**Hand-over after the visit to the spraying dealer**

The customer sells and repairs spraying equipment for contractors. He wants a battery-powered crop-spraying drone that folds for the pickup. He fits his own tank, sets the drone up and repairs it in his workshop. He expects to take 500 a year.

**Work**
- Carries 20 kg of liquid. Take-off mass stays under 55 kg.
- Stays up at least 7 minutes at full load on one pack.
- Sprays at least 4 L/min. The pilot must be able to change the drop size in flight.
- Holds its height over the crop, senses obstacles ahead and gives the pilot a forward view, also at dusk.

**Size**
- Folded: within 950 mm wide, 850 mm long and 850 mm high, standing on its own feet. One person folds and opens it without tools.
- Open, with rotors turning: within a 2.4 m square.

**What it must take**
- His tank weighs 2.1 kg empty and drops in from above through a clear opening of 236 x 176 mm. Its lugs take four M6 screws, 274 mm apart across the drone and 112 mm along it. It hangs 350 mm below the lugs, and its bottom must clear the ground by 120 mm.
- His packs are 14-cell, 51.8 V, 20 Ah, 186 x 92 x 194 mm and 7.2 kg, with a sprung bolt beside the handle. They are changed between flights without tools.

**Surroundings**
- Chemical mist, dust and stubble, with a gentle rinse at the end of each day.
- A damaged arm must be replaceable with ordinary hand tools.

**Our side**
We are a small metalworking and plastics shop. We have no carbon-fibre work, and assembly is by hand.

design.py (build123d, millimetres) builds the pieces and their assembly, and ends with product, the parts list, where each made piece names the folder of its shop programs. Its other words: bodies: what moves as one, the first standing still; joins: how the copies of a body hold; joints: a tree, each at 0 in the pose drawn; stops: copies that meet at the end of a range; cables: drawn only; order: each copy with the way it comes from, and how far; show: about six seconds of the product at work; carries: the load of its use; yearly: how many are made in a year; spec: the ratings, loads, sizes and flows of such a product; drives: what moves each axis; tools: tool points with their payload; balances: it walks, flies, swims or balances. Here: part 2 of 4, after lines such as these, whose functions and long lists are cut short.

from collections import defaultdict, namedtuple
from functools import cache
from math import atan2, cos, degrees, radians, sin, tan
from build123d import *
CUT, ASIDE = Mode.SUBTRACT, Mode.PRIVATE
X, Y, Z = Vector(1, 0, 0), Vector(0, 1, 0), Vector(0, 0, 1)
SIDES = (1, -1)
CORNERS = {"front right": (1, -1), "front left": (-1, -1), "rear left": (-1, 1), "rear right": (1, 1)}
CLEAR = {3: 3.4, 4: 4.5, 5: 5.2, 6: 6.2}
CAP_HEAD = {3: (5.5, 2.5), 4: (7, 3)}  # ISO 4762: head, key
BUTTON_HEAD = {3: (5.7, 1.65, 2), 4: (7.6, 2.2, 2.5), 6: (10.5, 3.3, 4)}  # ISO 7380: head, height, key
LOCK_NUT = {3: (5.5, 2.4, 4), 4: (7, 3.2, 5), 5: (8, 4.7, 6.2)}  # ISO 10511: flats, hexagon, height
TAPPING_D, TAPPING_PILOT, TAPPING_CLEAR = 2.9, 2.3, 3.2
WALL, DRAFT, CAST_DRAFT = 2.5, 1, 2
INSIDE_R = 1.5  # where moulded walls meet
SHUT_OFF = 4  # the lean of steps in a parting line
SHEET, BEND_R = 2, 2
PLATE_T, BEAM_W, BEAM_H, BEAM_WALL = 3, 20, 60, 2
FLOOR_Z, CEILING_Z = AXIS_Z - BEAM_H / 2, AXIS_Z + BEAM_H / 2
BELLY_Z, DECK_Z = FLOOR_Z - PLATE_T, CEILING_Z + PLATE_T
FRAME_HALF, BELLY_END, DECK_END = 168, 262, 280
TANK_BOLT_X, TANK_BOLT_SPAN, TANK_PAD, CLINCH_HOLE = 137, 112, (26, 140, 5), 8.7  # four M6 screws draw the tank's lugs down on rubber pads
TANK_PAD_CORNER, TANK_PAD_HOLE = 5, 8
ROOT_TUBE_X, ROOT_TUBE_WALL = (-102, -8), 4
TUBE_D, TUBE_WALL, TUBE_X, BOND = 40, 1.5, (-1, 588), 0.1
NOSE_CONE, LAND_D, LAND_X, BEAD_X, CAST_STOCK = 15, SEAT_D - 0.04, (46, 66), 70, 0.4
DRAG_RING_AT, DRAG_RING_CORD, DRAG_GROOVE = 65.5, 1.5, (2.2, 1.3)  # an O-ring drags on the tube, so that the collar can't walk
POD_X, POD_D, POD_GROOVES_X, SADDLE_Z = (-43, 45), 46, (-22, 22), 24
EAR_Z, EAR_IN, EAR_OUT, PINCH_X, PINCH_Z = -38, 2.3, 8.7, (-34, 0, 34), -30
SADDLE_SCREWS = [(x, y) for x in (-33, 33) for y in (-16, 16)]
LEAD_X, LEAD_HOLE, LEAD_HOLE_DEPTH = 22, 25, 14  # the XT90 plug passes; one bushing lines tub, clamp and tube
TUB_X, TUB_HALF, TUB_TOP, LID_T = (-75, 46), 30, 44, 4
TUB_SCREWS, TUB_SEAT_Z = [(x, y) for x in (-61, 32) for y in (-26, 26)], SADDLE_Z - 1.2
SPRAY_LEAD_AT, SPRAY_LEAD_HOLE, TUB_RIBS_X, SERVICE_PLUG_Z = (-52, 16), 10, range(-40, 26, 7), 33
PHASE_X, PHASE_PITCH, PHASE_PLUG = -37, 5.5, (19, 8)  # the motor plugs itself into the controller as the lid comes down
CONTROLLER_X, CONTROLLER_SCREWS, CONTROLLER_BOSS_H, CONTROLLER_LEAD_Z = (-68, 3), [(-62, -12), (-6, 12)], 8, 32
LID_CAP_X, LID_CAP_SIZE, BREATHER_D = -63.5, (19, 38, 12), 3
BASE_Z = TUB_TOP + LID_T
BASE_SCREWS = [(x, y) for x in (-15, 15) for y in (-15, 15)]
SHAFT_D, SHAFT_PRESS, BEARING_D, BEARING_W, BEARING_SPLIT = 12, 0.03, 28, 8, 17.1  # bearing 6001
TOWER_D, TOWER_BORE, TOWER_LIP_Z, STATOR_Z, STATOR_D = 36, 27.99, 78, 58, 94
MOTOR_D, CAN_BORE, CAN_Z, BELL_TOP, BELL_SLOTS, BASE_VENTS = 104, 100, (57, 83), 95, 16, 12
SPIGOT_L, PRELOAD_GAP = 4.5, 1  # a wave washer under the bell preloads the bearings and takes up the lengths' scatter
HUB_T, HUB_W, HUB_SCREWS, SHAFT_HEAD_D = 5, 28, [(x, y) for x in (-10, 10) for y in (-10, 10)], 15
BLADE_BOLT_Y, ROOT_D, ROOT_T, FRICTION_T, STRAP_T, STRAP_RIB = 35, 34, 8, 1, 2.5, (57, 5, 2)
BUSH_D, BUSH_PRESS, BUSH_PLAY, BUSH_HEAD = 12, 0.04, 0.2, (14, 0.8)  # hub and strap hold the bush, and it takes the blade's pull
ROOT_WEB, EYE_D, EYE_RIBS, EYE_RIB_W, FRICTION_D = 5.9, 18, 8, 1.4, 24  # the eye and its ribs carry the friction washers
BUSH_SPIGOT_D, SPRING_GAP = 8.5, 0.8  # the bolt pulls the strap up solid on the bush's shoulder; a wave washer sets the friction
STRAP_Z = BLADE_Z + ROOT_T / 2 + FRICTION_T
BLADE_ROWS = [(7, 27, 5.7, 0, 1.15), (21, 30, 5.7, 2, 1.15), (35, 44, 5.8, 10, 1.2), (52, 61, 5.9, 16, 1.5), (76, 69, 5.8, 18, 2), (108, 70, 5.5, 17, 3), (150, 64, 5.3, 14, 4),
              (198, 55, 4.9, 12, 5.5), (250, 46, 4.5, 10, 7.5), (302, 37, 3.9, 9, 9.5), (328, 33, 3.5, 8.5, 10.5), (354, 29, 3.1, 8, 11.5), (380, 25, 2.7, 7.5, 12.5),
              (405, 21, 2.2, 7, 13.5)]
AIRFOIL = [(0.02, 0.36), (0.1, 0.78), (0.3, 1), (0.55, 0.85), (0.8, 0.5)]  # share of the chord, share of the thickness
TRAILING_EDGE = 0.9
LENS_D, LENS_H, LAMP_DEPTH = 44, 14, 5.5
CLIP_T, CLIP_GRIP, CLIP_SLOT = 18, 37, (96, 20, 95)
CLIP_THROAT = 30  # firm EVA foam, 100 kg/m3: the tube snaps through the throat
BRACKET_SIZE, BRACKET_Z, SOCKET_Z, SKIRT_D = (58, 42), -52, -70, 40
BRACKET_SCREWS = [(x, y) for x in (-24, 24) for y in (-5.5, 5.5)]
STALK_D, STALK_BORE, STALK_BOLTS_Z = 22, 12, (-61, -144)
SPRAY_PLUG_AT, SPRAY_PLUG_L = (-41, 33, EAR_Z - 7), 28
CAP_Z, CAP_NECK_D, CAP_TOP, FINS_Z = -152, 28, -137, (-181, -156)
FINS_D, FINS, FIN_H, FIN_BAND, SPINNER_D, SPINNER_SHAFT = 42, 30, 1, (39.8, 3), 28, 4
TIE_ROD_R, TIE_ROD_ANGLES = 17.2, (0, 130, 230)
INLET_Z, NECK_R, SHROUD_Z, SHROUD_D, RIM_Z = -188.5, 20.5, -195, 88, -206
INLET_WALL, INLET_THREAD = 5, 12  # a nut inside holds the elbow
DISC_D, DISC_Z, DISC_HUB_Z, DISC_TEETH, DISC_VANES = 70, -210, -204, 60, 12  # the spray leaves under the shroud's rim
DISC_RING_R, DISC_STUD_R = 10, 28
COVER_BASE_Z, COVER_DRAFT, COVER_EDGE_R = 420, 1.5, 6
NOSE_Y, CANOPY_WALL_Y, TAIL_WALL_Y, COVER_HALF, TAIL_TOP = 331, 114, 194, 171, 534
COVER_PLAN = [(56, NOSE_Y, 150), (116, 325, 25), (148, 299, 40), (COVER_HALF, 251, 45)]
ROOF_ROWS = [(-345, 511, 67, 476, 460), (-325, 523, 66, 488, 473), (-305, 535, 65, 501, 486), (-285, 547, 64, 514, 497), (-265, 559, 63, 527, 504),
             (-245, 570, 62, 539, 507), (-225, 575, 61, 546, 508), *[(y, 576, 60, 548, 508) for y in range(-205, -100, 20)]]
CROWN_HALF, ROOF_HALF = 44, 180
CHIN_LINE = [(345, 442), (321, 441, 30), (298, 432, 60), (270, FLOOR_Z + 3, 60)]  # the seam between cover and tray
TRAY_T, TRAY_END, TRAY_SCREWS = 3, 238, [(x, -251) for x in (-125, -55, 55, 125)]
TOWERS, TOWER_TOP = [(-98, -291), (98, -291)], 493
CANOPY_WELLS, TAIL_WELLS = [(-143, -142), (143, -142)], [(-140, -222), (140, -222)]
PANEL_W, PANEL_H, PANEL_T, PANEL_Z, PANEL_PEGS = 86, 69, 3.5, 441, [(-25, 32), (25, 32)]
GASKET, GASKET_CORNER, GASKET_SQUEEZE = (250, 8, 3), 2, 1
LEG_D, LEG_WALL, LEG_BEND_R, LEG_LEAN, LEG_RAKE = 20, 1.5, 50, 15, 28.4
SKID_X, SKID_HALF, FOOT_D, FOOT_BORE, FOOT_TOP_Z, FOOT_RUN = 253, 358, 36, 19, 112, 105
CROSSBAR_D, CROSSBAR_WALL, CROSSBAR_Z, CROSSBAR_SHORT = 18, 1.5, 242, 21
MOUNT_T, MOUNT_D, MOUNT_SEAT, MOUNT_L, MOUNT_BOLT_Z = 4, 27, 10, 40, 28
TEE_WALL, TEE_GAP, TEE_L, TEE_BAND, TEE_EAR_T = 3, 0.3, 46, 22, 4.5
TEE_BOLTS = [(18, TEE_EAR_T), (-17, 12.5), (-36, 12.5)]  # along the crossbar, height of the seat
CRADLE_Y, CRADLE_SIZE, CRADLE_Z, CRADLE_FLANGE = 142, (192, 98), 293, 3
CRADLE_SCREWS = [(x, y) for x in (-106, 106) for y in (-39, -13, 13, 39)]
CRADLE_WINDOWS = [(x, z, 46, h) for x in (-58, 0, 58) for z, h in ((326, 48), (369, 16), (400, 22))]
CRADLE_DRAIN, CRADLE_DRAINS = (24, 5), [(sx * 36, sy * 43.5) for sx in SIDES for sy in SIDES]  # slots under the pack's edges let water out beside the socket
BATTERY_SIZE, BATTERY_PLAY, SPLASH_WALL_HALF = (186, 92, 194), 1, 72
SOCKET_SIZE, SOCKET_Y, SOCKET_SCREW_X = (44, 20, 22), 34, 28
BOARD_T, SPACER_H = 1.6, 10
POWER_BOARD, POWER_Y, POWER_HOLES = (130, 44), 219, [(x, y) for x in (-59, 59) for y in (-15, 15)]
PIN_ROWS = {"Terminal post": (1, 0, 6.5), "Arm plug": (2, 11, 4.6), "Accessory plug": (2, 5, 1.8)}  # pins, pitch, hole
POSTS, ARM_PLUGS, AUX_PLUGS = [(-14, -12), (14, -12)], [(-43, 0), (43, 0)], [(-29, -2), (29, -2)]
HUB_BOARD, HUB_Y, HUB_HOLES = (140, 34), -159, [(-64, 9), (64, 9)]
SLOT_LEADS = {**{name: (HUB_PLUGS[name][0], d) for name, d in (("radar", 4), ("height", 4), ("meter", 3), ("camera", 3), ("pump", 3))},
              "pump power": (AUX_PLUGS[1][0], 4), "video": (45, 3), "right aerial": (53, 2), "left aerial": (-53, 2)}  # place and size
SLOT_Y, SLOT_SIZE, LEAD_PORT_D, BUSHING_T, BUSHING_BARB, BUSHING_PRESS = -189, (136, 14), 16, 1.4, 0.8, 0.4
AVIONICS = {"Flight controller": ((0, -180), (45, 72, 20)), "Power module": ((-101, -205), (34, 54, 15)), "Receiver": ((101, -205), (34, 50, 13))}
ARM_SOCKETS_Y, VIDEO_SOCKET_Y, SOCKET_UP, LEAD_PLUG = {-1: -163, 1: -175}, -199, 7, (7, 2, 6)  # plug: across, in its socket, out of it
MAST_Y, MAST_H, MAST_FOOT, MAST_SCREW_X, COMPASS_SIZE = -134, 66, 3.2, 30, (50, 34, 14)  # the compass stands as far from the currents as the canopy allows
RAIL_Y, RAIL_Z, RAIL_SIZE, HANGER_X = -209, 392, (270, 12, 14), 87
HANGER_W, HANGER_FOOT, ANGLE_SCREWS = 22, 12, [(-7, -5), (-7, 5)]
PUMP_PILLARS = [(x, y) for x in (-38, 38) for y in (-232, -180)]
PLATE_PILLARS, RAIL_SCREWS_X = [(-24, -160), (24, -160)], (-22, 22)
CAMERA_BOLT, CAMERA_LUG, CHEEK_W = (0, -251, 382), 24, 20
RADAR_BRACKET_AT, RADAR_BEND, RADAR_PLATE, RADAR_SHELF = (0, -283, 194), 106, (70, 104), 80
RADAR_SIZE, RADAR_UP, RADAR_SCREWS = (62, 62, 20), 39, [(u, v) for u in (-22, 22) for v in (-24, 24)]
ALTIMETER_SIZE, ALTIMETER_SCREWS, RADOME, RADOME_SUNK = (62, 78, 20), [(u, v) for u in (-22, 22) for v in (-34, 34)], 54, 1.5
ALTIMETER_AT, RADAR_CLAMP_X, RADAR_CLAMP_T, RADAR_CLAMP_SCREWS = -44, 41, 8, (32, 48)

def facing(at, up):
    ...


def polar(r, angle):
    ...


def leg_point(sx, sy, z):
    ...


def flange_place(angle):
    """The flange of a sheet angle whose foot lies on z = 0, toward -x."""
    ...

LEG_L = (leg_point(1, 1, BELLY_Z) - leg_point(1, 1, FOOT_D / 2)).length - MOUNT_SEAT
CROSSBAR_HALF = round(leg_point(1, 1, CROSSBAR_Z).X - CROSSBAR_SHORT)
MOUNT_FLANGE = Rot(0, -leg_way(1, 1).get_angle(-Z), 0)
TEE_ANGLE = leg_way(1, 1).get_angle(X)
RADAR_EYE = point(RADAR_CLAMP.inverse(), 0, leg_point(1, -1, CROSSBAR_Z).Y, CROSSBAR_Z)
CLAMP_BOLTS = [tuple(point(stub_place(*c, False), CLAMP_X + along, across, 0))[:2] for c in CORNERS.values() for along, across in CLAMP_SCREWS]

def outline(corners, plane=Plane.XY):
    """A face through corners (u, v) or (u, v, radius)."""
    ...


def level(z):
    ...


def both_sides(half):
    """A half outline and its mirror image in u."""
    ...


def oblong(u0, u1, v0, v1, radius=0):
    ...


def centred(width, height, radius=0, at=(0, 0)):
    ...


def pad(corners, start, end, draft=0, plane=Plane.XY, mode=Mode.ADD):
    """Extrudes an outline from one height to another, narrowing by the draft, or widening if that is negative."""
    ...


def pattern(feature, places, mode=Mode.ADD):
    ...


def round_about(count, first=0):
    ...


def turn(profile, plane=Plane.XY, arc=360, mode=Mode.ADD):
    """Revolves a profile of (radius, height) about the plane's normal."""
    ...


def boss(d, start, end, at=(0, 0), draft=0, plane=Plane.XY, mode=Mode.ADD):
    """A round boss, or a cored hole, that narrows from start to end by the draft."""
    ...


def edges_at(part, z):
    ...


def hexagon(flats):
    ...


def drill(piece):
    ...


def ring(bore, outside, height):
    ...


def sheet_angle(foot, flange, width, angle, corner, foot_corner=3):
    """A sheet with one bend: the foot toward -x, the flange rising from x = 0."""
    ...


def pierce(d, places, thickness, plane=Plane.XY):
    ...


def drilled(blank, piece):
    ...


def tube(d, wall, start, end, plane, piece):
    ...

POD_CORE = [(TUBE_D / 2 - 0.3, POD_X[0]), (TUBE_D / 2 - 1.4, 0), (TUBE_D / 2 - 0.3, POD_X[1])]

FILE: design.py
def pod_clamp_casting():
    (start, end), r = POD_X, POD_D / 2
    grooves = [c for x in POD_GROOVES_X for c in ((r, x - 1.4), (r - 0.8, x - 0.9), (r - 0.8, x + 0.9), (r, x + 1.4))]
    with BuildPart() as clamp:
        turn([(0, start), (r, start), *grooves, (r, end), (0, end)], Plane.YZ)
        pad(oblong(start + 3, end - 3, -11, 11, 3), 15, SADDLE_Z, CAST_DRAFT)
        for x in sorted({x for x, _ in SADDLE_SCREWS}):
            pad(centred(7.5, 40, 3, (x, 0)), 8, SADDLE_Z, CAST_DRAFT)
        boss(LEAD_HOLE + 7, 12, SADDLE_Z, (LEAD_X, 0), CAST_DRAFT)
        pad(oblong(start + 2, end - 2, -EAR_OUT, EAR_OUT, 2), EAR_Z, -18, -1.5)
        pad(both_sides([(EAR_IN, EAR_Z), (EAR_IN - 0.6, -17)]), start, end, plane=Plane.YZ, mode=CUT)
        turn([(0, start), *POD_CORE, (0, end)], Plane.YZ, mode=CUT)
        boss(LEAD_HOLE + 1.5, SADDLE_Z, 11, (LEAD_X, 0), 3, mode=CUT)
    return clamp.part


def make_pod_clamp():
    r, start = TUBE_D / 2, POD_X[0]
    with BuildPart() as clamp:
        add(pod_clamp_casting())
        turn([(0, start), (r + 0.4, start), (r, start + 0.4), (r, POD_X[1]), (0, POD_X[1])], Plane.YZ, mode=CUT)
        drill("pod clamp")
    return clamp.part


def tub_outline(inset=0):
    x0, x1, half, corner = TUB_X[0] + inset, TUB_X[1] - inset, TUB_HALF - inset, 8 - 0.6 * inset
    side = [(x0, half - corner, 3), (x0 + corner, half, 3), (x1 - corner, half, 3), (x1, half - corner, 3)]
    return side + [(x, -y, r) for x, y, r in reversed(side)]


def controller_housing_casting():
    floor = SADDLE_Z + WALL
    with BuildPart() as tub:
        pad(tub_outline(), TUB_TOP, SADDLE_Z, 1.5)
        pad(tub_outline(2), TUB_TOP, floor, 2.5, mode=CUT)
        pattern(pad(centred(8.5, 8, 2.5), floor, TUB_TOP, 2.5, mode=ASIDE), [(x, y * 0.96) for x, y in TUB_SCREWS])
        pattern(pad(centred(2.4, 5), SADDLE_Z, SADDLE_Z - 2.5, 5, mode=ASIDE), [(x, s * (TUB_HALF - 4)) for x in TUB_RIBS_X for s in SIDES])
        pattern(boss(7.2, floor, floor + CONTROLLER_BOSS_H, draft=3, mode=ASIDE), CONTROLLER_SCREWS)
        pad(oblong(TUB_X[0] + 1, TUB_X[0] + 5, -4.5, 4.5, 1), floor, SERVICE_PLUG_Z + 4, 2.5)
        for d, places in ((CLEAR[3], SADDLE_SCREWS), (LEAD_HOLE, [(LEAD_X, 0)]), (SPRAY_LEAD_HOLE, [SPRAY_LEAD_AT])):
            pattern(boss(d, SADDLE_Z, floor, draft=-CAST_DRAFT, mode=ASIDE), places, CUT)
        pattern(boss(6.4, SADDLE_Z, TUB_SEAT_Z, draft=5, mode=ASIDE), TUB_SCREWS)
        pattern(boss(CLEAR[3] + 0.8, TUB_TOP, TUB_SEAT_Z, draft=1.1, mode=ASIDE), TUB_SCREWS, CUT)
    return tub.part


def make_controller_housing():
    return drilled(controller_housing_casting(), "controller housing")


def pod_lid_blank():
    with BuildPart() as lid:
        pad(tub_outline(), 0, LID_T)
        pierce(BEARING_D - 4, [(0, 0)], LID_T)
        pierce(CLEAR[4], BASE_SCREWS, LID_T)
        pad(centred(PHASE_PLUG[0] + 0.2, PHASE_PLUG[1] + 0.2, 2, (PHASE_X, 0)), 0, LID_T, mode=CUT)
        pierce(2 * BREATHER_D, [(LID_CAP_X, 0)], LID_T)
    return lid.part


def make_pod_lid():
    return drilled(pod_lid_blank(), "pod lid")


def lid_cap_moulding():
    """Keeps the spray off the housing's breather."""
    length, width, height = LID_CAP_SIZE
    with BuildPart() as cap:
        pad(centred(length, width, 4), 0, height, 3)
        fillet(cap.edges().group_by(Axis.Z)[-1], 2.5)
        pad(centred(length - 4, width - 4, 2), 0, height - 2, 3, mode=CUT)
        fillet(edges_at(cap, height - 2), 1)
    return cap.part


def make_lid_cap():
    return drilled(lid_cap_moulding(), "lid cap")


def sector(inner, outer, angle, width, radius):
    return [(*polar(r, angle + s * width / 2), radius) for r, s in ((inner, -1), (outer, -1), (outer, 1), (inner, 1))]


BASE_RIM_Z = CAN_Z[0] - 3.5
BASE_UNDERSIDE = [(38, BASE_Z), (MOTOR_D / 2 - 1, BASE_RIM_Z)]


def base_vent():
    return pad(sector(28, 48, 0, 19, 2), BASE_Z - 1, CAN_Z[0], -3, mode=ASIDE)


def motor_base_casting():
    tower, top = TOWER_D / 2, TOWER_LIP_Z + 2
    with BuildPart() as base:
        turn([(BEARING_D / 2 - 0.3, BASE_Z), *BASE_UNDERSIDE, (MOTOR_D / 2 - 1, CAN_Z[0] - 1), (49, CAN_Z[0] - 1), (37.5, BASE_Z + WALL), (tower + 1.2, BASE_Z + WALL, 1),
              (tower + 0.3, top), (11.2, top), (11, TOWER_LIP_Z), (11, TOWER_LIP_Z - 0.5), (BEARING_D / 2 - 1.2, TOWER_LIP_Z - 0.5)])
        for at in BASE_SCREWS:
            boss(9, BASE_Z + 1, STATOR_Z, at, CAST_DRAFT)
        pattern(base_vent(), round_about(BASE_VENTS), CUT)
    return base.part


def make_motor_base():
    r = TOWER_BORE / 2
    with BuildPart() as base:
        add(motor_base_casting())
        turn([(0, BASE_Z), (r + 0.4, BASE_Z), (r, BASE_Z + 0.4), (r, TOWER_LIP_Z), (0, TOWER_LIP_Z)], mode=CUT)  # M7 seat of both 6001 bearings
        turn(oblong(TOWER_D / 2, TOWER_D / 2 + 3, STATOR_Z, BELL_TOP), mode=CUT)
        drill("motor base")
    return base.part


def make_bearing_spacer():
    return ring(BEARING_D - 4, BEARING_D - 0.2, TOWER_LIP_Z - BASE_Z - 2 * BEARING_W)


BELL_RIM_Z, BELL_HUB_Z, SPIGOT_D, SPIGOT_Z = CAN_Z[1] + 3, TOWER_LIP_Z + PRELOAD_GAP, CAN_BORE - 0.04, CAN_Z[1] - SPIGOT_L


def motor_bell_casting():
    r, spigot, shoulder, top, hub = MOTOR_D / 2, SPIGOT_D / 2 + CAST_STOCK, CAN_Z[1] - CAST_STOCK, BELL_TOP + CAST_STOCK, BELL_HUB_Z - CAST_STOCK
    with BuildPart() as bell:
        turn([(5.6, top), (19.5, top), (r - 1.5, BELL_RIM_Z + 3.2), (r, BELL_RIM_Z + 1.8), (r, BELL_RIM_Z), (r - 0.1, shoulder), (spigot + 0.15, shoulder),
              (spigot, SPIGOT_Z), (r - 4.5, SPIGOT_Z), (r - 5, BELL_RIM_Z + 1), (20, BELL_TOP - WALL), (9, BELL_TOP - WALL, 1), (8.5, hub), (5, hub)])
        for at in HUB_SCREWS:
            boss(8.5, BELL_TOP - 1, BELL_TOP - 8, at, 3)
        pattern(pad(both_sides([(6, BELL_RIM_Z), (6.4, SPIGOT_Z - 0.5)]), r - 8, r + 1, plane=Plane.YZ, mode=ASIDE), round_about(BELL_SLOTS), CUT)  # cooling slots
    return bell.part


def make_motor_bell():
    # spigot, shoulder and bore run true to each other; bell and can are balanced together with putty, to G6.3
    r = (SHAFT_D - SHAFT_PRESS) / 2
    with BuildPart() as bell:
        add(motor_bell_casting())
        turn([(0, TOWER_LIP_Z), (12, TOWER_LIP_Z), (12, BELL_HUB_Z), (r, BELL_HUB_Z), (r, BELL_TOP - 0.4), (r + 0.4, BELL_TOP), (25, BELL_TOP), (25, BELL_TOP + 1), (0, BELL_TOP + 1)], mode=CUT)
        turn(oblong(SPIGOT_D / 2, MOTOR_D, SPIGOT_Z, CAN_Z[1]), mode=CUT)
        drill("motor bell")
    return bell.part


SHAFT_PROFILE = [(SHAFT_D / 2 - 0.5, BASE_Z - 3.5), (SHAFT_D / 2, BASE_Z - 3), (SHAFT_D / 2, BELL_TOP), (SHAFT_HEAD_D / 2, BELL_TOP), (SHAFT_HEAD_D / 2, BELL_TOP + 3)]
CIRCLIP_GROOVE = (11.5, 1.1)  # DIN 471, 12 mm


def make_motor_shaft():
    with BuildPart() as shaft:
        turn([(0, SHAFT_PROFILE[0][1]), *SHAFT_PROFILE, (0, SHAFT_PROFILE[-1][1])])
        turn(oblong(CIRCLIP_GROOVE[0] / 2, SHAFT_D, BASE_Z - CIRCLIP_GROOVE[1], BASE_Z), mode=CUT)
    return shaft.part


def propeller_hub_blank():
    with BuildPart() as hub:
        with BuildSketch():
            SlotCenterToCenter(2 * BLADE_BOLT_Y, HUB_W + 2, rotation=90)
            Circle(SHAFT_HEAD_D / 2 + 0.15, mode=CUT)
        extrude(amount=HUB_T)
    return hub.part


def make_propeller_hub():
    return drilled(propeller_hub_blank(), "propeller hub")


def make_hub_strap():
    with BuildPart() as strap:
        with BuildSketch() as sketch:
            Rectangle(12, 2 * BLADE_BOLT_Y)
            with Locations((0, BLADE_BOLT_Y), (0, -BLADE_BOLT_Y)):
                Circle(HUB_W / 2 - 1)
            fillet([v for v in sketch.vertices() if abs(abs(v.X) - 6) < 0.01], 10)
        extrude(amount=STRAP_T)
        with BuildSketch(level(STRAP_T)):
            SlotOverall(*STRAP_RIB[:2], rotation=90)
        extrude(amount=STRAP_RIB[2])
        pierce(BUSH_SPIGOT_D, [(0, s * BLADE_BOLT_Y) for s in SIDES], STRAP_T)
    return strap.part


def blade_bush_profile():
    """From the spigot in the strap over the blade's journal and the press seat in the hub to the head."""
    spigot, journal, seat = (BUSH_SPIGOT_D - 0.04) / 2, (BUSH_D - BUSH_PLAY) / 2, (BUSH_D + BUSH_PRESS) / 2
    shoulder = STRAP_Z - BELL_TOP
    top = shoulder + STRAP_T - 0.2
    return [(spigot - 0.3, top), (spigot, top - 0.3), (spigot, shoulder), (journal, shoulder), (journal, HUB_T), (seat, HUB_T - 0.5), (seat, 0), (BUSH_HEAD[0] / 2, 0),
            (BUSH_HEAD[0] / 2, -BUSH_HEAD[1])]


def make_blade_bush():
    profile = blade_bush_profile()
    with BuildPart() as bush:
        turn([(3, profile[0][1]), *profile, (3, profile[-1][1])])  # tapped M6 through
    return bush.part


def make_friction_washer():
    return ring(BUSH_D, FRICTION_D, FRICTION_T)


def chord_line(row):
    """Leading and trailing edge of a blade's section."""
    x, chord, _, pitch, droop = row
    half = Vector(0, *polar(chord / 2, pitch))
    return Vector(x, 0, -droop) + half, Vector(x, 0, -droop) - half


def blade_section(row):
    (lead, trail), thick = chord_line(row), row[2]
    upper, lower = ([lead + (trail - lead) * c + Z * s * max(t * thick * share, c * TRAILING_EDGE / 2) for c, t in AIRFOIL] + [trail + Z * s * TRAILING_EDGE / 2]
                    for s, share in ((1, 0.7), (-1, 0.3)))
    skin = Edge.make_spline([*reversed(upper), lead, *lower], parameters=[s * c ** 0.5 for s, cs in ((-1, [1] + [c for c, _ in AIRFOIL[::-1]]), (1, [0] + [c for c, _ in AIRFOIL] + [1])) for c in cs])
    return Face(Wire([skin, Edge.make_line(lower[-1], upper[-1])]))


@cache
def make_blade_ccw():
    with BuildPart() as blade:
        loft([blade_section(row) for row in BLADE_ROWS])
        turn([(0, -ROOT_WEB / 2), (ROOT_D / 2 - 0.05, -ROOT_WEB / 2), (ROOT_D / 2, -BLADE_ROWS[0][4]), (ROOT_D / 2 - 0.05, ROOT_WEB / 2), (0, ROOT_WEB / 2)], Plane(Rot(0, 0, 150)))
        boss(EYE_D, -ROOT_T / 2, ROOT_T / 2)
        pattern(pad(oblong(BUSH_D / 2, FRICTION_D / 2, -EYE_RIB_W / 2, EYE_RIB_W / 2, 0.5), -ROOT_T / 2, ROOT_T / 2, mode=ASIDE), round_about(EYE_RIBS))
        pierce(BUSH_D, [(0, 0)], ROOT_T, level(-ROOT_T / 2))
    return blade.part


def make_blade_cw():
    with BuildPart() as blade:
        mirror(make_blade_ccw(), Plane.XZ)
    return blade.part


def make_blade_clip():
    grip, throat = CLIP_GRIP / 2, CLIP_THROAT / 2
    with BuildPart() as clip:
        pad([(-60, 117, 14), (60, 117, 14), (66, -38, 14), (48, -62, 10), (-34, -62, 10), (-57, -46, 8), (-57, -27, 4), (-42, -throat, 4), (-35, -throat, 2), (-30, -grip, 2),
             (0, -grip), (0, grip), (-30, grip, 2), (-35, throat, 2), (-44, throat, 4), (-62, 28, 6)], 0, CLIP_T)
        pierce(CLIP_GRIP, [(0, 0)], CLIP_T)
        pad(centred(*CLIP_SLOT[:2], 6, (0, CLIP_SLOT[2])), 0, CLIP_T, mode=CUT)
    return clip.part


def make_lamp_lens():
    r, spigot = LENS_D / 2, (TUBE_D - BOND) / 2
    with BuildPart() as lens:
        turn([(0, -3), (spigot, -3), (spigot, 0), (r, 0), (r - 0.6, LENS_H - 3, 3), (15, LENS_H - 3), (13, LENS_H - 1), (9, LENS_H - 1), (7, LENS_H), (0, LENS_H)])
        pad(oblong(-9, 9, EAR_Z + 1, -r + 3, 2), 0, 7, 2)
        turn([(0, -3), (spigot - 1.9, -3), (spigot - 2.2, LENS_H - 5.5), (13.5, LENS_H - 5.5), (12, LENS_H - 3.5), (0, LENS_H - 3)], mode=CUT)
        pad(oblong(-6.8, 6.8, EAR_Z + 3.2, -r - 0.5, 1), 0, 4.8, 2, mode=CUT)
    return lens.part


# ---------------------------------------------------------------- atomizer

def spray_lead_notch():
    return pad(both_sides([(2.8, EAR_Z), (2.2, SPRAY_PLUG_AT[2] - 2.2, 2)]), -BRACKET_SIZE[1] / 2 - 1, WALL + 1 - BRACKET_SIZE[1] / 2, plane=Plane.XZ, mode=ASIDE)


def stalk_bracket_moulding():
    seat, floor = (STALK_D + BOND) / 2, BRACKET_Z + WALL
    with BuildPart() as bracket:
        pad(centred(*BRACKET_SIZE, 7), EAR_Z, BRACKET_Z, DRAFT)
        pad(centred(BRACKET_SIZE[0] - 2 * WALL, BRACKET_SIZE[1] - 2 * WALL, 4.5), EAR_Z, floor, DRAFT, mode=CUT)
        for at in BRACKET_SCREWS:
            boss(7.4, floor, EAR_Z, at, DRAFT)
            boss(CLEAR[3] + 0.3, EAR_Z, BRACKET_Z, at, 0.6, mode=CUT)
        turn([(seat, BRACKET_Z), (seat + 3, BRACKET_Z), (seat + 2.7, SOCKET_Z), (seat + 0.7, SOCKET_Z), (seat + 0.2, SOCKET_Z + 0.5)])
        turn([(SKIRT_D / 2 - WALL, BRACKET_Z), (SKIRT_D / 2, BRACKET_Z), (SKIRT_D / 2 - 0.2, SOCKET_Z + 3), (SKIRT_D / 2 - WALL + 0.3, SOCKET_Z + 3)])
        for s in SIDES:  # the cross bolt clamps through these ribs
            pad(oblong(-2.8, 2.8, s * (seat + 1.5), s * (SKIRT_D / 2 - 1.2)), BRACKET_Z, SOCKET_Z + 4, DRAFT)
        pierce(10, [(0, 0)], WALL, level(BRACKET_Z))
        add(spray_lead_notch(), mode=CUT)
    return bracket.part


def make_stalk_bracket():
    return drilled(stalk_bracket_moulding(), "stalk bracket")


def make_stalk():
    with BuildPart() as stalk:
        turn([(STALK_BORE / 2, CAP_Z), (STALK_D / 2, CAP_Z), (STALK_D / 2, BRACKET_Z), (STALK_BORE / 2 + 1, BRACKET_Z)])
        pierce(CLEAR[3], [(0, z) for z in STALK_BOLTS_Z], STALK_D + 2, Plane.XZ.offset(-STALK_D / 2 - 1))
    return stalk.part


def atomizer_cap_moulding():
    seat, rods = (STALK_D + BOND) / 2, [polar(TIE_ROD_R, a) for a in TIE_ROD_ANGLES]
    with BuildPart() as cap:
        turn([(5, FINS_Z[1]), (FINS_D / 2, FINS_Z[1]), (FINS_D / 2 - 0.04, CAP_Z - 1), (CAP_NECK_D / 2 + 2.5, CAP_Z + 1.5, 6), (CAP_NECK_D / 2, STALK_BOLTS_Z[1] - 3.3),
              (CAP_NECK_D / 2 - 0.2, CAP_TOP, 1), (seat + 0.7, CAP_TOP), (seat + 0.2, CAP_TOP - 0.5), (seat, CAP_Z), (5.1, CAP_Z)])
        turn([(12.4, FINS_Z[1]), (14.6, FINS_Z[1]), (14.4, CAP_Z - 1.5, 0.7), (12.6, CAP_Z - 1.5, 0.7)], mode=CUT)  # cores the flare
        pattern(boss(5.8, CAP_Z, CAP_Z + 5, draft=-2, mode=ASIDE), rods, CUT)
        pierce(TAPPING_CLEAR, rods, CAP_Z - FINS_Z[1], level(FINS_Z[1]))
    return cap.part


def make_atomizer_cap():
    return drilled(atomizer_cap_moulding(), "atomizer cap")


SPINNER_FLAT = SPINNER_D / 2 - 1  # keys the motor against turning


def atomizer_housing_section():
    step, r = 360 / FINS, FINS_D / 2
    with BuildSketch() as section:
        Polygon(*[polar(radius, (k + f) * step) for k in range(FINS) for radius, f in ((r - FIN_H, -0.32), (r, -0.18), (r, 0.18), (r - FIN_H, 0.32))], align=None)
        with BuildSketch(mode=CUT):
            Circle(SPINNER_D / 2 + 0.15)
            with Locations((-SPINNER_FLAT - 0.15, 0)):
                Rectangle(5, SPINNER_D, align=(Align.MAX, Align.CENTER), mode=CUT)
    return section.sketch.face()


def make_atomizer_housing():
    with BuildPart() as housing:
        extrude(atomizer_housing_section().moved(Pos(0, 0, FINS_Z[0])), FINS_Z[1] - FINS_Z[0], Z)
        for z in (FINS_Z[0], FINS_Z[1] - FIN_BAND[1]):
            turn(oblong(FIN_BAND[0] / 2, FINS_D, z, z + FIN_BAND[1]), mode=CUT)
        drill("atomizer housing")
    return housing.part


SPINNER_PILOT, SEAL = (11, 1.5), (8, 2)  # one core pin forms the seats of the motor's pilot and of the lip seal 4 x 8 x 2
PILOT_PLAY, PILOT_END_GAP = 0.1, 0.2  # the pilot centres the shaft in the seal, and keeps the seal in its seat
SEAL_Z = FINS_Z[0] - SPINNER_PILOT[1] - SEAL[1]


def atomizer_shroud_moulding():
    top, deck, r, tube_r = FINS_Z[0], FINS_Z[0] - 3, SHROUD_D / 2, SPINNER_SHAFT / 2 + 0.3
    with BuildPart() as shroud:
        turn([(SPINNER_PILOT[0] / 2 + 0.3, top), (NECK_R - 0.2, top), (NECK_R, SHROUD_Z, 1), (r - 8, SHROUD_Z, 2), (r, RIM_Z + 2), (r, RIM_Z), (r - 2, RIM_Z),
              (r - 9.3, SHROUD_Z - WALL, INSIDE_R), (NECK_R - WALL, SHROUD_Z - WALL), (NECK_R - WALL - 0.3, deck, INSIDE_R), (7.5, deck, INSIDE_R),
              (6.5, SEAL_Z - 1), (tube_r + 2.5, SEAL_Z - 2, INSIDE_R),
              (tube_r + 2.1, SHROUD_Z - 4), (tube_r + 0.2, SHROUD_Z - 4), (tube_r, SEAL_Z), (SEAL[0] / 2, SEAL_Z), (SEAL[0] / 2, SEAL_Z + SEAL[1]),
              (SPINNER_PILOT[0] / 2, SEAL_Z + SEAL[1]), (SPINNER_PILOT[0] / 2, top - 0.3)])
        for angle in TIE_ROD_ANGLES:
            boss(5.8, deck, SHROUD_Z - 1, polar(TIE_ROD_R, angle), DRAFT)
            boss(TAPPING_PILOT + 0.1, top, top - 11, polar(TIE_ROD_R, angle), 0.6, mode=CUT)
        pad(oblong(-NECK_R + 1.5, -NECK_R + INLET_WALL, -4.5, 4.5, 1), deck, SHROUD_Z + 1, DRAFT)  # seat of the inlet's nut
    return shroud.part


def make_atomizer_shroud():
    return drilled(atomizer_shroud_moulding(), "atomizer shroud")


DISC_FLAT = 1.5


def make_spray_disc():
    r, step, face = DISC_D / 2, 360 / DISC_TEETH, DISC_Z + 2
    with BuildPart() as disc:
        pad([polar(radius, (k + f) * step) for k in range(DISC_TEETH) for radius, f in ((r, -0.25), (r, 0.25), (r - 1.2, 0.5))], DISC_Z, face)
        boss(9, face, DISC_HUB_Z, draft=2)
        pattern(pad(oblong(17, r - 4, -0.6, 0.6), face, face + 2, mode=ASIDE), round_about(DISC_VANES))  # vanes round the well
        turn([(DISC_RING_R - 2, DISC_Z), (DISC_RING_R + 2, DISC_Z), (DISC_RING_R + 1.5, DISC_Z - 1), (DISC_RING_R - 1.5, DISC_Z - 1)])
        pattern(boss(4, DISC_Z, DISC_Z - 0.8, (DISC_STUD_R, 0), 35, mode=ASIDE), round_about(3))
        with BuildSketch(level(DISC_Z)):
            Circle(SPINNER_SHAFT / 2 + 0.05)
            Rectangle(2 * DISC_FLAT + 0.1, 2 * SPINNER_SHAFT, mode=Mode.INTERSECT)
        extrude(amount=DISC_HUB_Z - DISC_Z, mode=CUT)
    return disc.part


# ---------------------------------------------------------------- covers, all built at the nose

def cover_plan(wall_y, inset=0):
    """The drafted sides of a cover, from the end of the body to its cross wall."""
    half = [(x, -y, r) for x, y, r in COVER_PLAN] + [(COVER_HALF, -wall_y, 10)]
    plan = outline(both_sides(half), level(COVER_BASE_Z))
    plan = Face(plan.outer_wire().offset_2d(-inset)) if inset else plan
    return extrude(plan if plan.normal_at().Z > 0 else -plan, 170, taper=COVER_DRAFT, mode=ASIDE)


def roof_section(row, inset):
    y, crown, foot_half, foot, side = row
    down, narrower = 1.1 * inset, 0.5 * inset
    half = [(ROOF_HALF, COVER_BASE_Z - 5), (ROOF_HALF, side - down), (115, side + 0.62 * (foot - side) - down, 300 - inset),
            (foot_half - narrower, foot - down, 14 + inset), (CROWN_HALF - narrower, crown - down, 14 - inset)]
    return outline(both_sides(half), Plane.XZ.offset(-y))


@cache
def canopy_skin(inset=0):
    with BuildPart() as skin:
        loft([roof_section(row, inset) for row in ROOF_ROWS])
        add(cover_plan(CANOPY_WALL_Y, inset), mode=Mode.INTERSECT)
        roof = [e for f in skin.faces() if f.normal_at().Z > 0.2 for e in f.edges()]
        fillet([e for e in roof if sum(e.is_same(other) for other in roof) == 1], COVER_EDGE_R - inset)
    return skin.part


@cache
def tail_skin(inset=0):
    top = TAIL_TOP - inset
    with BuildPart() as skin:
        pad([(-180, COVER_BASE_Z - 5), (-180, top), (-283, top, 60), (-345, top - 24), (-345, COVER_BASE_Z - 5)], -ROOF_HALF, ROOF_HALF, plane=Plane.YZ)
        add(cover_plan(TAIL_WALL_Y, inset), mode=Mode.INTERSECT)
        roof = [e for f in skin.faces() if f.normal_at().Z > 0.2 for e in f.edges()]
        fillet([e for e in roof if sum(e.is_same(other) for other in roof) == 1], COVER_EDGE_R - inset)
        bevel = Plane((0, -TAIL_WALL_Y - 3, TAIL_TOP - 13), X, (0, 1, 1)).offset(-inset)  # room for the hand that lifts the battery
        pad(centred(156 + inset, 70), 0, 12, -40, bevel, CUT)
        if inset:
            fillet(skin.edges(Select.NEW), INSIDE_R)
    return skin.part


def cover_seam(wall_y):
    """The cover's lower edge from the side, as (y, z): on the tray, over the clamp bolts, on the deck, and on the gasket."""
    low, high = DECK_Z + 0.3, DECK_Z + 4.6
    step, foot = -TRAY_END - 1, CHIN_LINE[-1][1]
    line = [(-y, *rest) for y, *rest in CHIN_LINE] + [(step - (high - foot) * tan(radians(SHUT_OFF)), foot), (step, high), (-224, high), (-222, low)]
    if wall_y == CANOPY_WALL_Y:
        line += [(-164, low), (-162, high), (-153, high), (-151, low)]
    on_gasket = DECK_Z + GASKET[2] - GASKET_SQUEEZE
    return line + [(-wall_y - 9, low), (-wall_y - 8, on_gasket), (-wall_y + 5, on_gasket)]


def below(line, drop=0):
    return [(y, z - drop, *r) for y, z, *r in line] + [(line[-1][0], COVER_BASE_Z - 40), (line[0][0], COVER_BASE_Z - 40)]


def bolt_notches(wall_y):
    """Where the cross wall steps over a bolt's head."""
    return [pad(centred(10, 14, 0, (x, y)), DECK_Z, DECK_Z + 4.6, 3, mode=ASIDE) for x, y in CLAMP_BOLTS if abs(y + wall_y) < 5]


def cover(skin, wall_y, wells, pilot_depth, well_root_r=0):
    with BuildPart() as room:
        add(skin(WALL))
        for at in wells:
            boss(11.5, DECK_Z, 580, at, -DRAFT, mode=CUT)
            if well_root_r:
                fillet(room.edges(Select.NEW), well_root_r)
        for at in TOWERS:
            boss(6, TOWER_TOP, 580, at, -0.6, mode=CUT)
    with BuildPart() as shell:
        add(skin())
        pad(below(cover_seam(wall_y)), -ROOF_HALF, ROOF_HALF, plane=Plane.YZ, mode=CUT)
        for at in wells:
            boss(16, DECK_Z, DECK_Z + 6, at)
        add(room.part, mode=CUT)
        for at in wells:
            boss(7, DECK_Z + WALL, 580, at, -DRAFT, mode=CUT)
        pierce(CLEAR[3], wells, WALL, level(DECK_Z))
        for notch in bolt_notches(wall_y):
            add(notch, mode=CUT)
        for at in TOWERS:
            boss(TAPPING_PILOT + 0.1, TOWER_TOP, TOWER_TOP + pilot_depth, at, 0.6, mode=CUT)
    return shell.part


def canopy_moulding():
    return cover(canopy_skin, CANOPY_WALL_Y, CANOPY_WELLS, 8.5)


def make_canopy():
    return drilled(canopy_moulding(), "canopy")


def make_tail_cover():
    return cover(tail_skin, TAIL_WALL_Y, TAIL_WELLS, 9, INSIDE_R)


TRAY_LINE = [(-y, *rest) for y, *rest in CHIN_LINE] + [(-TRAY_END, CHIN_LINE[-1][1])]


def make_tray():
    with BuildPart() as tray:
        pad(below(TRAY_LINE), -ROOF_HALF, ROOF_HALF, plane=Plane.YZ)
        add(cover_plan(TAIL_WALL_Y), mode=Mode.INTERSECT)
        for at in TOWERS:
            boss(11, TOWER_TOP, COVER_BASE_Z, at, -DRAFT)
            fillet(tray.edges(Select.NEW), INSIDE_R)
            boss(6.6, TOWER_TOP - WALL, COVER_BASE_Z, at, -DRAFT, mode=CUT)
        fillet(edges_at(tray, TOWER_TOP - WALL), 0.5)
        pad(below(TRAY_LINE, TRAY_T), -ROOF_HALF, ROOF_HALF, plane=Plane.YZ, mode=CUT)
        pierce(TAPPING_CLEAR, TOWERS, WALL, level(TOWER_TOP - WALL))
        pierce(CLEAR[3], TRAY_SCREWS, TRAY_T, level(FLOOR_Z))
        pad(oblong(-28, 28, 1.5 - BELLY_END, 5 - TRAY_END, 3), FLOOR_Z, FLOOR_Z + TRAY_T + 1, -DRAFT, mode=CUT)  # the camera's screws or the battery's leads
    return tray.part


def make_nose_panel():
    half = PANEL_W / 2
    with BuildPart() as panel:
        pad(both_sides([(half, 0, 1), (half, PANEL_H, 15)]), 0, PANEL_T, 4)
        pad(both_sides([(half - 6, -5), (half - 6, PANEL_H - 10, 7)]), PANEL_T, PANEL_T - 1.3, 55, mode=CUT)
        for at in PANEL_PEGS:
            boss(4, 0, -3, at, 2)
    return panel.part


def make_cover_gasket():
    with BuildPart() as gasket:
        pad(centred(*GASKET[:2], GASKET_CORNER), 0, GASKET[2])
    return gasket.part


def make_tank_pad():
    with BuildPart() as rubber:
        pad(centred(*TANK_PAD[:2], TANK_PAD_CORNER), 0, TANK_PAD[2])
        pierce(TANK_PAD_HOLE, [(0, s * TANK_BOLT_SPAN / 2) for s in SIDES], TANK_PAD[2])
    return rubber.part

def cradle_windows(side):
    wall = CRADLE_SIZE[1] / 2
    return [pad(centred(w, h, 2, (x, z)), side * (wall - 4), side * (wall + 4), -2, Plane.XZ, ASIDE) for x, z, w, h in CRADLE_WINDOWS]


def cradle_room():
    with BuildPart() as room:
        pad(centred(CRADLE_SIZE[0] - 2 * WALL, CRADLE_SIZE[1] - 2 * WALL, 5.5), CRADLE_Z + WALL, FLOOR_Z + CRADLE_FLANGE, -DRAFT)
        fillet(edges_at(room, CRADLE_Z + WALL), INSIDE_R)
    return room.part


def make_battery_cradle():
    (width, depth), top = CRADLE_SIZE, FLOOR_Z + CRADLE_FLANGE
    with BuildPart() as cradle:
        pad(centred(width, depth, 8), CRADLE_Z, top, -DRAFT)
        fillet(cradle.edges().group_by(Axis.Z)[0], 4)
        pad(centred(2 * CRADLE_SCREWS[-1][0] + 12, depth + 9, 5), FLOOR_Z, top)
        fillet(cradle.faces().filter_by(Plane.XY).sort_by(Axis.Z)[1].inner_wires()[0].edges(), INSIDE_R)
        add(cradle_room(), mode=CUT)
        pad(oblong(-SPLASH_WALL_HALF, SPLASH_WALL_HALF, depth / 2 + 0.2, depth / 2 + 3), top, CEILING_Z - 0.3, DRAFT)  # shields the rear power board
        fillet(cradle.edges().sort_by_distance((0, depth / 2 + 3, top))[0], WALL / 2)
        add([window for s in SIDES for window in cradle_windows(s)], mode=CUT)
        pierce(CLEAR[4], CRADLE_SCREWS, CRADLE_FLANGE, level(FLOOR_Z))
        pierce(CLEAR[3], [(s * SOCKET_SCREW_X, SOCKET_Y) for s in SIDES], WALL, level(CRADLE_Z))
        pattern(pad(centred(*CRADLE_DRAIN, 2), CRADLE_Z, CRADLE_Z + WALL + INSIDE_R, 2, mode=ASIDE), CRADLE_DRAINS, CUT)
    return cradle.part


# ---------------------------------------------------------------- landing gear

def leg_end(length):
    """A point on the leg, so far up from the skid's corner."""
    rise, run = polar(length, LEG_RAKE)
    return SKID_HALF - run, rise


def swept_tube(corners, outside, bore):
    with BuildLine() as path:
        FilletPolyline(*corners, radius=LEG_BEND_R)
    with BuildSketch(Plane(Vector(corners[0]), Z, Vector(corners[1]) - Vector(corners[0]))) as section:
        Circle(outside / 2)
        Circle(bore / 2, mode=CUT)
    sweep(section.sketch, path.wire())


def make_leg():
    with BuildPart() as leg:
        swept_tube(both_sides([leg_end(LEG_L), (SKID_HALF, 0)]), LEG_D, LEG_D - 2 * LEG_WALL)
        drill("leg")
    return leg.part


def make_foot_sleeve():
    with BuildPart() as sleeve:
        swept_tube([leg_end((leg_point(1, 1, FOOT_TOP_Z) - leg_point(1, 1, FOOT_D / 2)).length), (SKID_HALF, 0), (SKID_HALF - FOOT_RUN, 0)], FOOT_D, FOOT_BORE)
    return sleeve.part


MOUNT_HALF = 26


def leg_mount_casting():
    flange = Plane(MOUNT_FLANGE)
    with BuildPart() as hollow:
        turn([(0, -15), (6.5, -15), (7.5, MOUNT_SEAT + 0.5), (LEG_D / 2 - 1.2, MOUNT_SEAT + 0.5), (LEG_D / 2 - 0.3, MOUNT_L), (0, MOUNT_L)])
        split(bisect_by=flange.offset(MOUNT_T))
    with BuildPart() as mount:
        half = [(19, 9, 6), (7, MOUNT_HALF + 1, 5), (-9, MOUNT_HALF + 1, 5), (-29, 5, 5)]
        pad(half + [(x, -y, r) for x, y, r in reversed(half)], -22, 22, CAST_DRAFT)
        split(bisect_by=flange.offset(MOUNT_T), keep=Keep.BOTTOM)
        boss(MOUNT_D, MOUNT_L, -15, draft=-1)
        split(bisect_by=flange)
        add(hollow.part, mode=CUT)
    return mount.part


def make_leg_mount():
    r = (LEG_D + BOND) / 2
    with BuildPart() as mount:
        add(leg_mount_casting())
        turn([(0, MOUNT_SEAT), (r, MOUNT_SEAT), (r, MOUNT_L - 0.4), (r + 0.4, MOUNT_L), (0, MOUNT_L)], mode=CUT)
        drill("leg mount")
    return mount.part


def make_crossbar():
    return tube(CROSSBAR_D, CROSSBAR_WALL, -CROSSBAR_HALF, CROSSBAR_HALF, Plane.YZ, "crossbar")


TEE_LEG, TEE_BAR = Plane((0, 0, 0), -Z, (*polar(1, TEE_ANGLE), 0)), Plane((0, 0, 0), -Z, X)


def tee_grooves(extra):
    return [boss(LEG_D + 2 * extra, -30, 30, plane=TEE_LEG, mode=ASIDE),
            turn([(0, -TEE_L), (CROSSBAR_D / 2 + extra, -TEE_L), (CROSSBAR_D / 2 + extra, 0.6 + extra - CROSSBAR_SHORT), (0, 1 + extra - CROSSBAR_SHORT)], TEE_BAR, mode=ASIDE)]


@cache
def make_tee_half_a():
    band, socket = LEG_D / 2 + TEE_WALL, CROSSBAR_D / 2 + TEE_WALL
    with BuildPart() as half:
        turn([(0, -TEE_BAND / 2 - 1), (band, -TEE_BAND / 2), (band, TEE_BAND / 2), (0, TEE_BAND / 2 + 1)], TEE_LEG)
        turn([(0, -TEE_L), (socket, -TEE_L), (socket, -21), (7, -17), (7, 0), (0, 0)], TEE_BAR)
        pad(oblong(8, TEE_BOLTS[0][0] + 5, -7, 5, 3), 0, TEE_EAR_T, 2)
        for x, seat in TEE_BOLTS[1:]:
            boss(7.5, 0, seat, (x, 0), 2)
        add(tee_grooves(0), mode=CUT)
        for x, _ in TEE_BOLTS:
            boss(CLEAR[3], 0, 14, (x, 0), -0.6, mode=CUT)
        split(bisect_by=level(TEE_GAP))
    return half.part


def make_tee_half_b():
    with BuildPart() as half:
        mirror(make_tee_half_a(), Plane.XZ)
    return half.part


# ---------------------------------------------------------------- brackets and boards

def rail_section():
    _, width, height = RAIL_SIZE
    grooves = [c for z in (2, height - 2) for c in ((width / 2, z - 0.8), (width / 2 - 0.8, z), (width / 2, z + 0.8))]
    return both_sides([(width / 2, 0), *grooves, (width / 2, height)])


def make_pump_rail():
    with BuildPart() as rail:
        pad(rail_section(), -RAIL_SIZE[0] / 2, RAIL_SIZE[0] / 2, plane=Plane.YZ)
        drill("pump rail")
    return rail.part


def hanging_angle(width, bolt_z, corner):
    """Hangs under the bottom plate, with a hole for an M4 bolt at that height."""
    drop = BELLY_Z - bolt_z - BEND_R - SHEET
    with BuildPart() as angle:
        sheet_angle(HANGER_FOOT, drop + 7, width, 90, corner)
        pierce(CLEAR[3], ANGLE_SCREWS, SHEET)
        pierce(CLEAR[4] - 0.2, [(drop, 0)], SHEET, Plane(flange_place(90)))
    return angle.part


def make_rail_hanger():
    return hanging_angle(HANGER_W, RAIL_Z + RAIL_SIZE[2] / 2, 3)


def make_camera_cheek():
    return hanging_angle(CHEEK_W, CAMERA_BOLT[2], 7)


def make_pump_plate():
    with BuildPart() as plate:
        pad(oblong(-46, 46, -239, -152, 6), 0, SHEET)
        pierce(CLEAR[4], PUMP_PILLARS + PLATE_PILLARS + [(x, RAIL_Y) for x in RAIL_SCREWS_X], SHEET)
    return plate.part


def make_radar_bracket():
    (height, width), face = RADAR_PLATE, Plane(flange_place(RADAR_BEND))
    with BuildPart() as bracket:
        sheet_angle(RADAR_SHELF, height, width, RADAR_BEND, 8, 30)
        pad(centred(RADOME + 2, RADOME + 2, 4, (ALTIMETER_AT, 0)), 0, SHEET, mode=CUT)  # the height radar looks down through it
        pierce(CLEAR[3], [(ALTIMETER_AT + u, v) for u, v in ALTIMETER_SCREWS], SHEET)
        pierce(CLEAR[3], [(RADAR_UP + u, v) for u, v in RADAR_SCREWS] + [(u, s * RADAR_CLAMP_X) for u in RADAR_CLAMP_SCREWS for s in SIDES], SHEET, face)
        pierce(3, [(u, s * (width / 2 - 5)) for u in (12, height - 12) for s in SIDES], SHEET, face)
    return bracket.part


RADAR_SLIT = 2


def radar_clamp_blank():
    (x, y, _), (low, high) = RADAR_EYE, RADAR_CLAMP_SCREWS
    with BuildPart() as clamp:
        pad([(low - 5, 0, 1), (high + 6, 0, 1), (x + 14, y - 8, 10), (x + 14, y + 7, 6), (x + 7, y + 13, 2), (x + 7, y + 23, 2), (x - 7, y + 23, 2), (x - 7, y + 13, 2),
             (x - 15, y + 6, 6)], 0, RADAR_CLAMP_T)
        pierce(CROSSBAR_D, [(x, y)], RADAR_CLAMP_T)
        pad(centred(RADAR_SLIT, 30, 0, (x, y + 15)), 0, RADAR_CLAMP_T, mode=CUT)
    return clamp.part


def make_radar_clamp():
    return drilled(radar_clamp_blank(), "radar clamp")


def bare_board(size, holes):
    with BuildPart() as board:
        pad(centred(*size), 0, BOARD_T)
        pierce(3.2, holes, BOARD_T)
    return board.part


POWER_PARTS = [("Terminal post", x, y, 0) for x, y in POSTS] + [("Arm plug", x, y, 180 * (x < 0)) for x, y in ARM_PLUGS] + [("Accessory plug", x, y, 90) for x, y in AUX_PLUGS]


def make_power_board():
    with BuildPart() as board:
        add(bare_board(POWER_BOARD, POWER_HOLES))
        for piece, x, y, angle in POWER_PARTS:
            pins, pitch, hole = PIN_ROWS[piece]
            pierce(hole, [Vector(x, y) + Vector(polar(pitch * (k - (pins - 1) / 2), angle + 90)) for k in range(pins)], BOARD_T)
    return board.part


def make_hub_board():
    return bare_board(HUB_BOARD, HUB_HOLES)


# ---------------------------------------------------------------- bought parts

def cap_screw(d, length):
    head, key = CAP_HEAD[d]
    with BuildPart() as screw:
        turn([(0, -length), (0.38 * d, -length), (d / 2, 0.12 * d - length), (d / 2, 0), (head / 2, 0), (head / 2, 0.9 * d), (0.45 * head, d), (0, d)])
        pad(hexagon(key), 0.45 * d, d, mode=CUT)
    return screw.part


def button_screw(d, length):
    head, height, key = BUTTON_HEAD[d]
    with BuildPart() as screw:
        turn([(0, -length), (0.38 * d, -length), (d / 2, 0.12 * d - length), (d / 2, 0), (head / 2, 0), (head / 2, 0.2 * height), (0.41 * head, 0.65 * height, d / 2), (0.24 * head, height), (0, height)])
        pad(hexagon(key), 0.35 * height, height, mode=CUT)
    return screw.part


def tapping_screw(length):
    with BuildPart() as screw:
        turn([(0, -length), (0.3, -length), (TAPPING_D / 2, 2.3 - length), (TAPPING_D / 2, 0), (2.75, 0), (2.75, 1.4), (1.8, 2.4), (0, 2.4)])
        for size in ((2.8, 0.6), (0.6, 2.8)):
            pad(centred(*size), 1.1, 2.4, mode=CUT)
    return screw.part


def lock_nut(d):
    flats, body, height = LOCK_NUT[d]
    with BuildPart() as nut:
        pad(hexagon(flats), 0, body)
        boss(0.94 * flats, body, height, draft=14)
        pierce(d, [(0, 0)], height)
    return nut.part


def pillar(d, length):
    with BuildPart() as part:
        pad(hexagon(LOCK_NUT[d][0]), 0, length)
        pierce(d, [(0, 0)], length)
    return part.part


def dowel(d, length):
    with BuildPart() as pin:
        boss(d, 0, length)
        chamfer(pin.edges().filter_by(GeomType.CIRCLE), 0.4)
    return pin.part


def case(width, depth, height, radius=4):
    with BuildPart() as part:
        pad(centred(width, depth, radius), 0, height)
        chamfer(part.edges().group_by(Axis.Z)[-1], radius / 4)
    return part.part


def bushing(hole, wall):
    r = (hole + BUSHING_PRESS) / 2
    with BuildPart() as part:
        turn([(r - BUSHING_T, -wall - 3), (r - 0.4, -wall - 3), (r + BUSHING_BARB, -wall - 1), (r + BUSHING_BARB, -wall), (r, -wall), (r, 0), (r + 1.5, 0),
              (r + 1.5, BUSHING_T), (r - BUSHING_T, BUSHING_T, 1)])
    return part.part


def make_tube_bushing():
    # keeps the leads off the root tube's edges
    r = (TUBE_D + BUSHING_PRESS) / 2 - ROOT_TUBE_WALL
    with BuildPart() as part:
        turn([(r - BUSHING_T, -8), (r - 0.6, -8), (r, -6), (r, 0), (r + 1.5, 0), (r + 1.5, BUSHING_T), (r - BUSHING_T, BUSHING_T, 1)])
    return part.part


def make_slot_bushing():
    grown = lambda by: centred(*(size + BUSHING_PRESS + 2 * by for size in SLOT_SIZE), 5 + BUSHING_PRESS / 2 + by)
    with BuildPart() as part:
        pad(grown(0), -PLATE_T, 0)
        pad(grown(1.5), 0, BUSHING_T)
        pad(grown(BUSHING_BARB), -PLATE_T, -PLATE_T - 2, 30)
        pad(grown(-BUSHING_T), -PLATE_T - 2, 0, mode=CUT)
        for x, d in SLOT_LEADS.values():
            pierce(d + 0.2, [(x, 0)], BUSHING_T)
    return part.part


def make_shaft_seal():
    lip, rim, height = SPINNER_SHAFT / 2 - 0.05, SEAL[0] / 2 + 0.1, SEAL[1]
    with BuildPart() as seal:
        turn([(lip, 0.2), (lip + 0.5, 0.2), (lip + 0.9, 1.2), (rim - 0.8, 1.2), (rim - 0.8, 0), (rim, 0), (rim, height), (lip + 0.6, height), (lip, 0.5)])
    return seal.part


def make_drag_ring():
    with BuildPart() as o_ring:
        Torus((TUBE_D + DRAG_RING_CORD) / 2, DRAG_RING_CORD / 2)
    return o_ring.part


def wave_washer(bore, outside, sheet, gap):
    """Three waves, which stand 0.2 higher than their gap."""
    with BuildPart() as washer:
        rises = {angle: (gap + 0.2 - sheet) * sin(radians(1.5 * angle)) ** 2 for angle in range(0, 121, 15)}
        wave = loft([outline(oblong(bore / 2, outside / 2, z, z + sheet), Plane.XZ.rotated((0, 0, angle))) for angle, z in rises.items()], mode=ASIDE)
        pattern(wave, round_about(3))
    return washer.part


def make_circlip():
    with BuildPart() as clip:
        turn(oblong(CIRCLIP_GROOVE[0] / 2, 8.2, 0, 1), arc=330)
    return clip.part


def make_stator():
    with BuildPart() as stator:
        turn([(TOWER_D / 2 + 0.02, STATOR_Z), (44, STATOR_Z, 2), (44, 61), (STATOR_D / 2, 61), (STATOR_D / 2, 77), (44, 77), (44, 80, 2), (32, 80, 2), (32, 66), (22, 66),
              (22, 77), (TOWER_D / 2 + 0.02, 77)])
        with BuildSketch(level(STATOR_Z)):
            with PolarLocations(43, 36, 5):
                Rectangle(12, 1.4)
        extrude(amount=25, mode=CUT)
    return stator.part


def make_rotor_can():
    with BuildPart() as can:
        turn([(MOTOR_D / 2, CAN_Z[0]), (MOTOR_D / 2, CAN_Z[1]), (CAN_BORE / 2, CAN_Z[1]), (CAN_BORE / 2, 78), (STATOR_D / 2 + 0.5, 78), (STATOR_D / 2 + 0.5, 60),
              (CAN_BORE / 2, 60), (CAN_BORE / 2, CAN_Z[0])])
    return can.part


CONTROLLER_TOP = TUB_TOP - 5
LAMP_SOCKET = facing((CONTROLLER_X[1], -13, CONTROLLER_LEAD_Z + 1), X)
ARM_SOCKETS = {(sx, sy): facing((sx * AVIONICS["Flight controller"][1][0] / 2, ARM_SOCKETS_Y[sy], DECK_Z + SOCKET_UP), X * sx) for sx, sy in CORNERS.values()}
VIDEO_SOCKET = facing((AVIONICS["Receiver"][0][0] - AVIONICS["Receiver"][1][0] / 2, VIDEO_SOCKET_Y, DECK_Z + SOCKET_UP), -X)


def lead_socket(place):
    boss(LEAD_PLUG[0], -LEAD_PLUG[1], 0, plane=Plane(place), mode=CUT)


def make_lead_plug():
    d, inside, out = LEAD_PLUG
    with BuildPart() as part:
        turn([(0, -inside), (d / 2, -inside), (d / 2, out - 2), (d / 2 - 1, out), (0, out)])
    return part.part


def make_speed_controller():
    floor = SADDLE_Z + WALL
    with BuildPart() as controller:
        pad(oblong(*CONTROLLER_X, -19.5, 19.5, 2), floor, CONTROLLER_TOP)
        pierce(9, SADDLE_SCREWS, 4, level(floor))
        pierce(SPRAY_LEAD_HOLE + 5, [SPRAY_LEAD_AT], 2, level(floor))
        pierce(8, CONTROLLER_SCREWS, CONTROLLER_BOSS_H, level(floor))
        pierce(CLEAR[3], CONTROLLER_SCREWS, CONTROLLER_TOP - floor, level(floor))
        pad(centred(PHASE_PLUG[0] + 0.6, PHASE_PLUG[1] + 0.6, 2, (PHASE_X, 0)), CONTROLLER_TOP - 6.5, CONTROLLER_TOP, mode=CUT)
        lead_socket(LAMP_SOCKET)
    return controller.part


def make_phase_plug():
    with BuildPart() as part:
        pad(centred(*PHASE_PLUG, 2), CONTROLLER_TOP - 6, BASE_Z - 0.1)
        chamfer(part.edges().group_by(Axis.Z)[0], 1)
        pad(centred(PHASE_PLUG[0] + 4, PHASE_PLUG[1] + 4, 3), TUB_TOP - 2, TUB_TOP)
    return part.part


def make_spray_plug():
    with BuildPart() as pair:
        half = [(0, 0), (2.5, 0), (3.7, 5), (3.7, 10), (4.5, 10)]
        turn(half + [(r, SPRAY_PLUG_L - x) for r, x in reversed(half)], Plane.YZ)
    return pair.part


def socketed(size, sockets, radius=4):
    with BuildPart() as part:
        add(case(*size, radius))
        for place in sockets:
            lead_socket(place)
    return part.part


def make_disc_driver():
    return socketed((36, 28, 9), [FLIP], 3)


def make_flight_controller():
    at, size = AVIONICS["Flight controller"]
    return socketed(size, [Pos(*at, DECK_Z).inverse() * place for place in ARM_SOCKETS.values()])


def make_receiver():
    at, size = AVIONICS["Receiver"]
    return socketed(size, [Pos(*at, DECK_Z).inverse() * VIDEO_SOCKET])


def make_positioning_unit():
    with BuildPart() as unit:
        pad(centred(2 * MAST_SCREW_X + 10, 14, 4), 0, MAST_FOOT)
        boss(10, MAST_FOOT, MAST_H)
        pattern(case(*COMPASS_SIZE), [(0, -7, MAST_H)])
        pierce(CLEAR[3], [(s * MAST_SCREW_X, 0) for s in SIDES], MAST_FOOT)
    return unit.part


def make_arm_lamp():
    with BuildPart() as lamp:
        boss(35.4, 0, 1.6)
        for angle in range(0, 360, 120):
            pad(centred(5, 5, 0, polar(7, angle)), 1.6, 3)
    return lamp.part


def make_spinner_case():
    bore, pilot, nose = SPINNER_SHAFT / 2 + 0.03, (SPINNER_PILOT[0] - PILOT_PLAY) / 2, FINS_Z[0] - SPINNER_PILOT[1] + PILOT_END_GAP
    with BuildPart() as motor:
        turn([(bore, nose), (pilot - 0.2, nose), (pilot, nose + 0.2), (pilot, FINS_Z[0]), (SPINNER_D / 2, FINS_Z[0]), (SPINNER_D / 2, FINS_Z[1]), (0, FINS_Z[1]),
              (0, FINS_Z[1] - 3), (7.1, FINS_Z[1] - 3), (7.1, FINS_Z[0] + 4), (bore, FINS_Z[0] + 4)])
        split(bisect_by=Plane.YZ.offset(-SPINNER_FLAT))
    return motor.part


def make_spinner_rotor():
    with BuildPart() as rotor:
        boss(14, FINS_Z[0] + 4.1, FINS_Z[1] - 3.1)
        boss(SPINNER_SHAFT, DISC_Z + 0.5, FINS_Z[0] + 5)
        for s in SIDES:
            pad(oblong(s * DISC_FLAT, s * 3, -3, 3), DISC_Z, DISC_HUB_Z, mode=CUT)
        turn([(0, DISC_Z - 5), (1.5, DISC_Z - 5), (1.5, DISC_Z + 0.2), (1.3, DISC_Z + 0.5), (0, DISC_Z + 0.5)])
    return rotor.part


INLET_OUT, INLET_UP = 8, 16


def make_inlet_elbow():
    with BuildPart() as elbow:
        boss(5, 0, INLET_THREAD, plane=Plane.YZ)
        pad(hexagon(8), -INLET_OUT - 5, 0, plane=Plane.YZ)
        boss(7, 0, 8, (-INLET_OUT, 0))
        pad([(x - INLET_OUT, y) for x, y in hexagon(10)], 7, INLET_UP)
        boss(2, -INLET_OUT, INLET_THREAD, plane=Plane.YZ, mode=CUT)  # the orifice evens the flow between the arms
        boss(4, -2, INLET_UP, (-INLET_OUT, 0), mode=CUT)
    return elbow.part
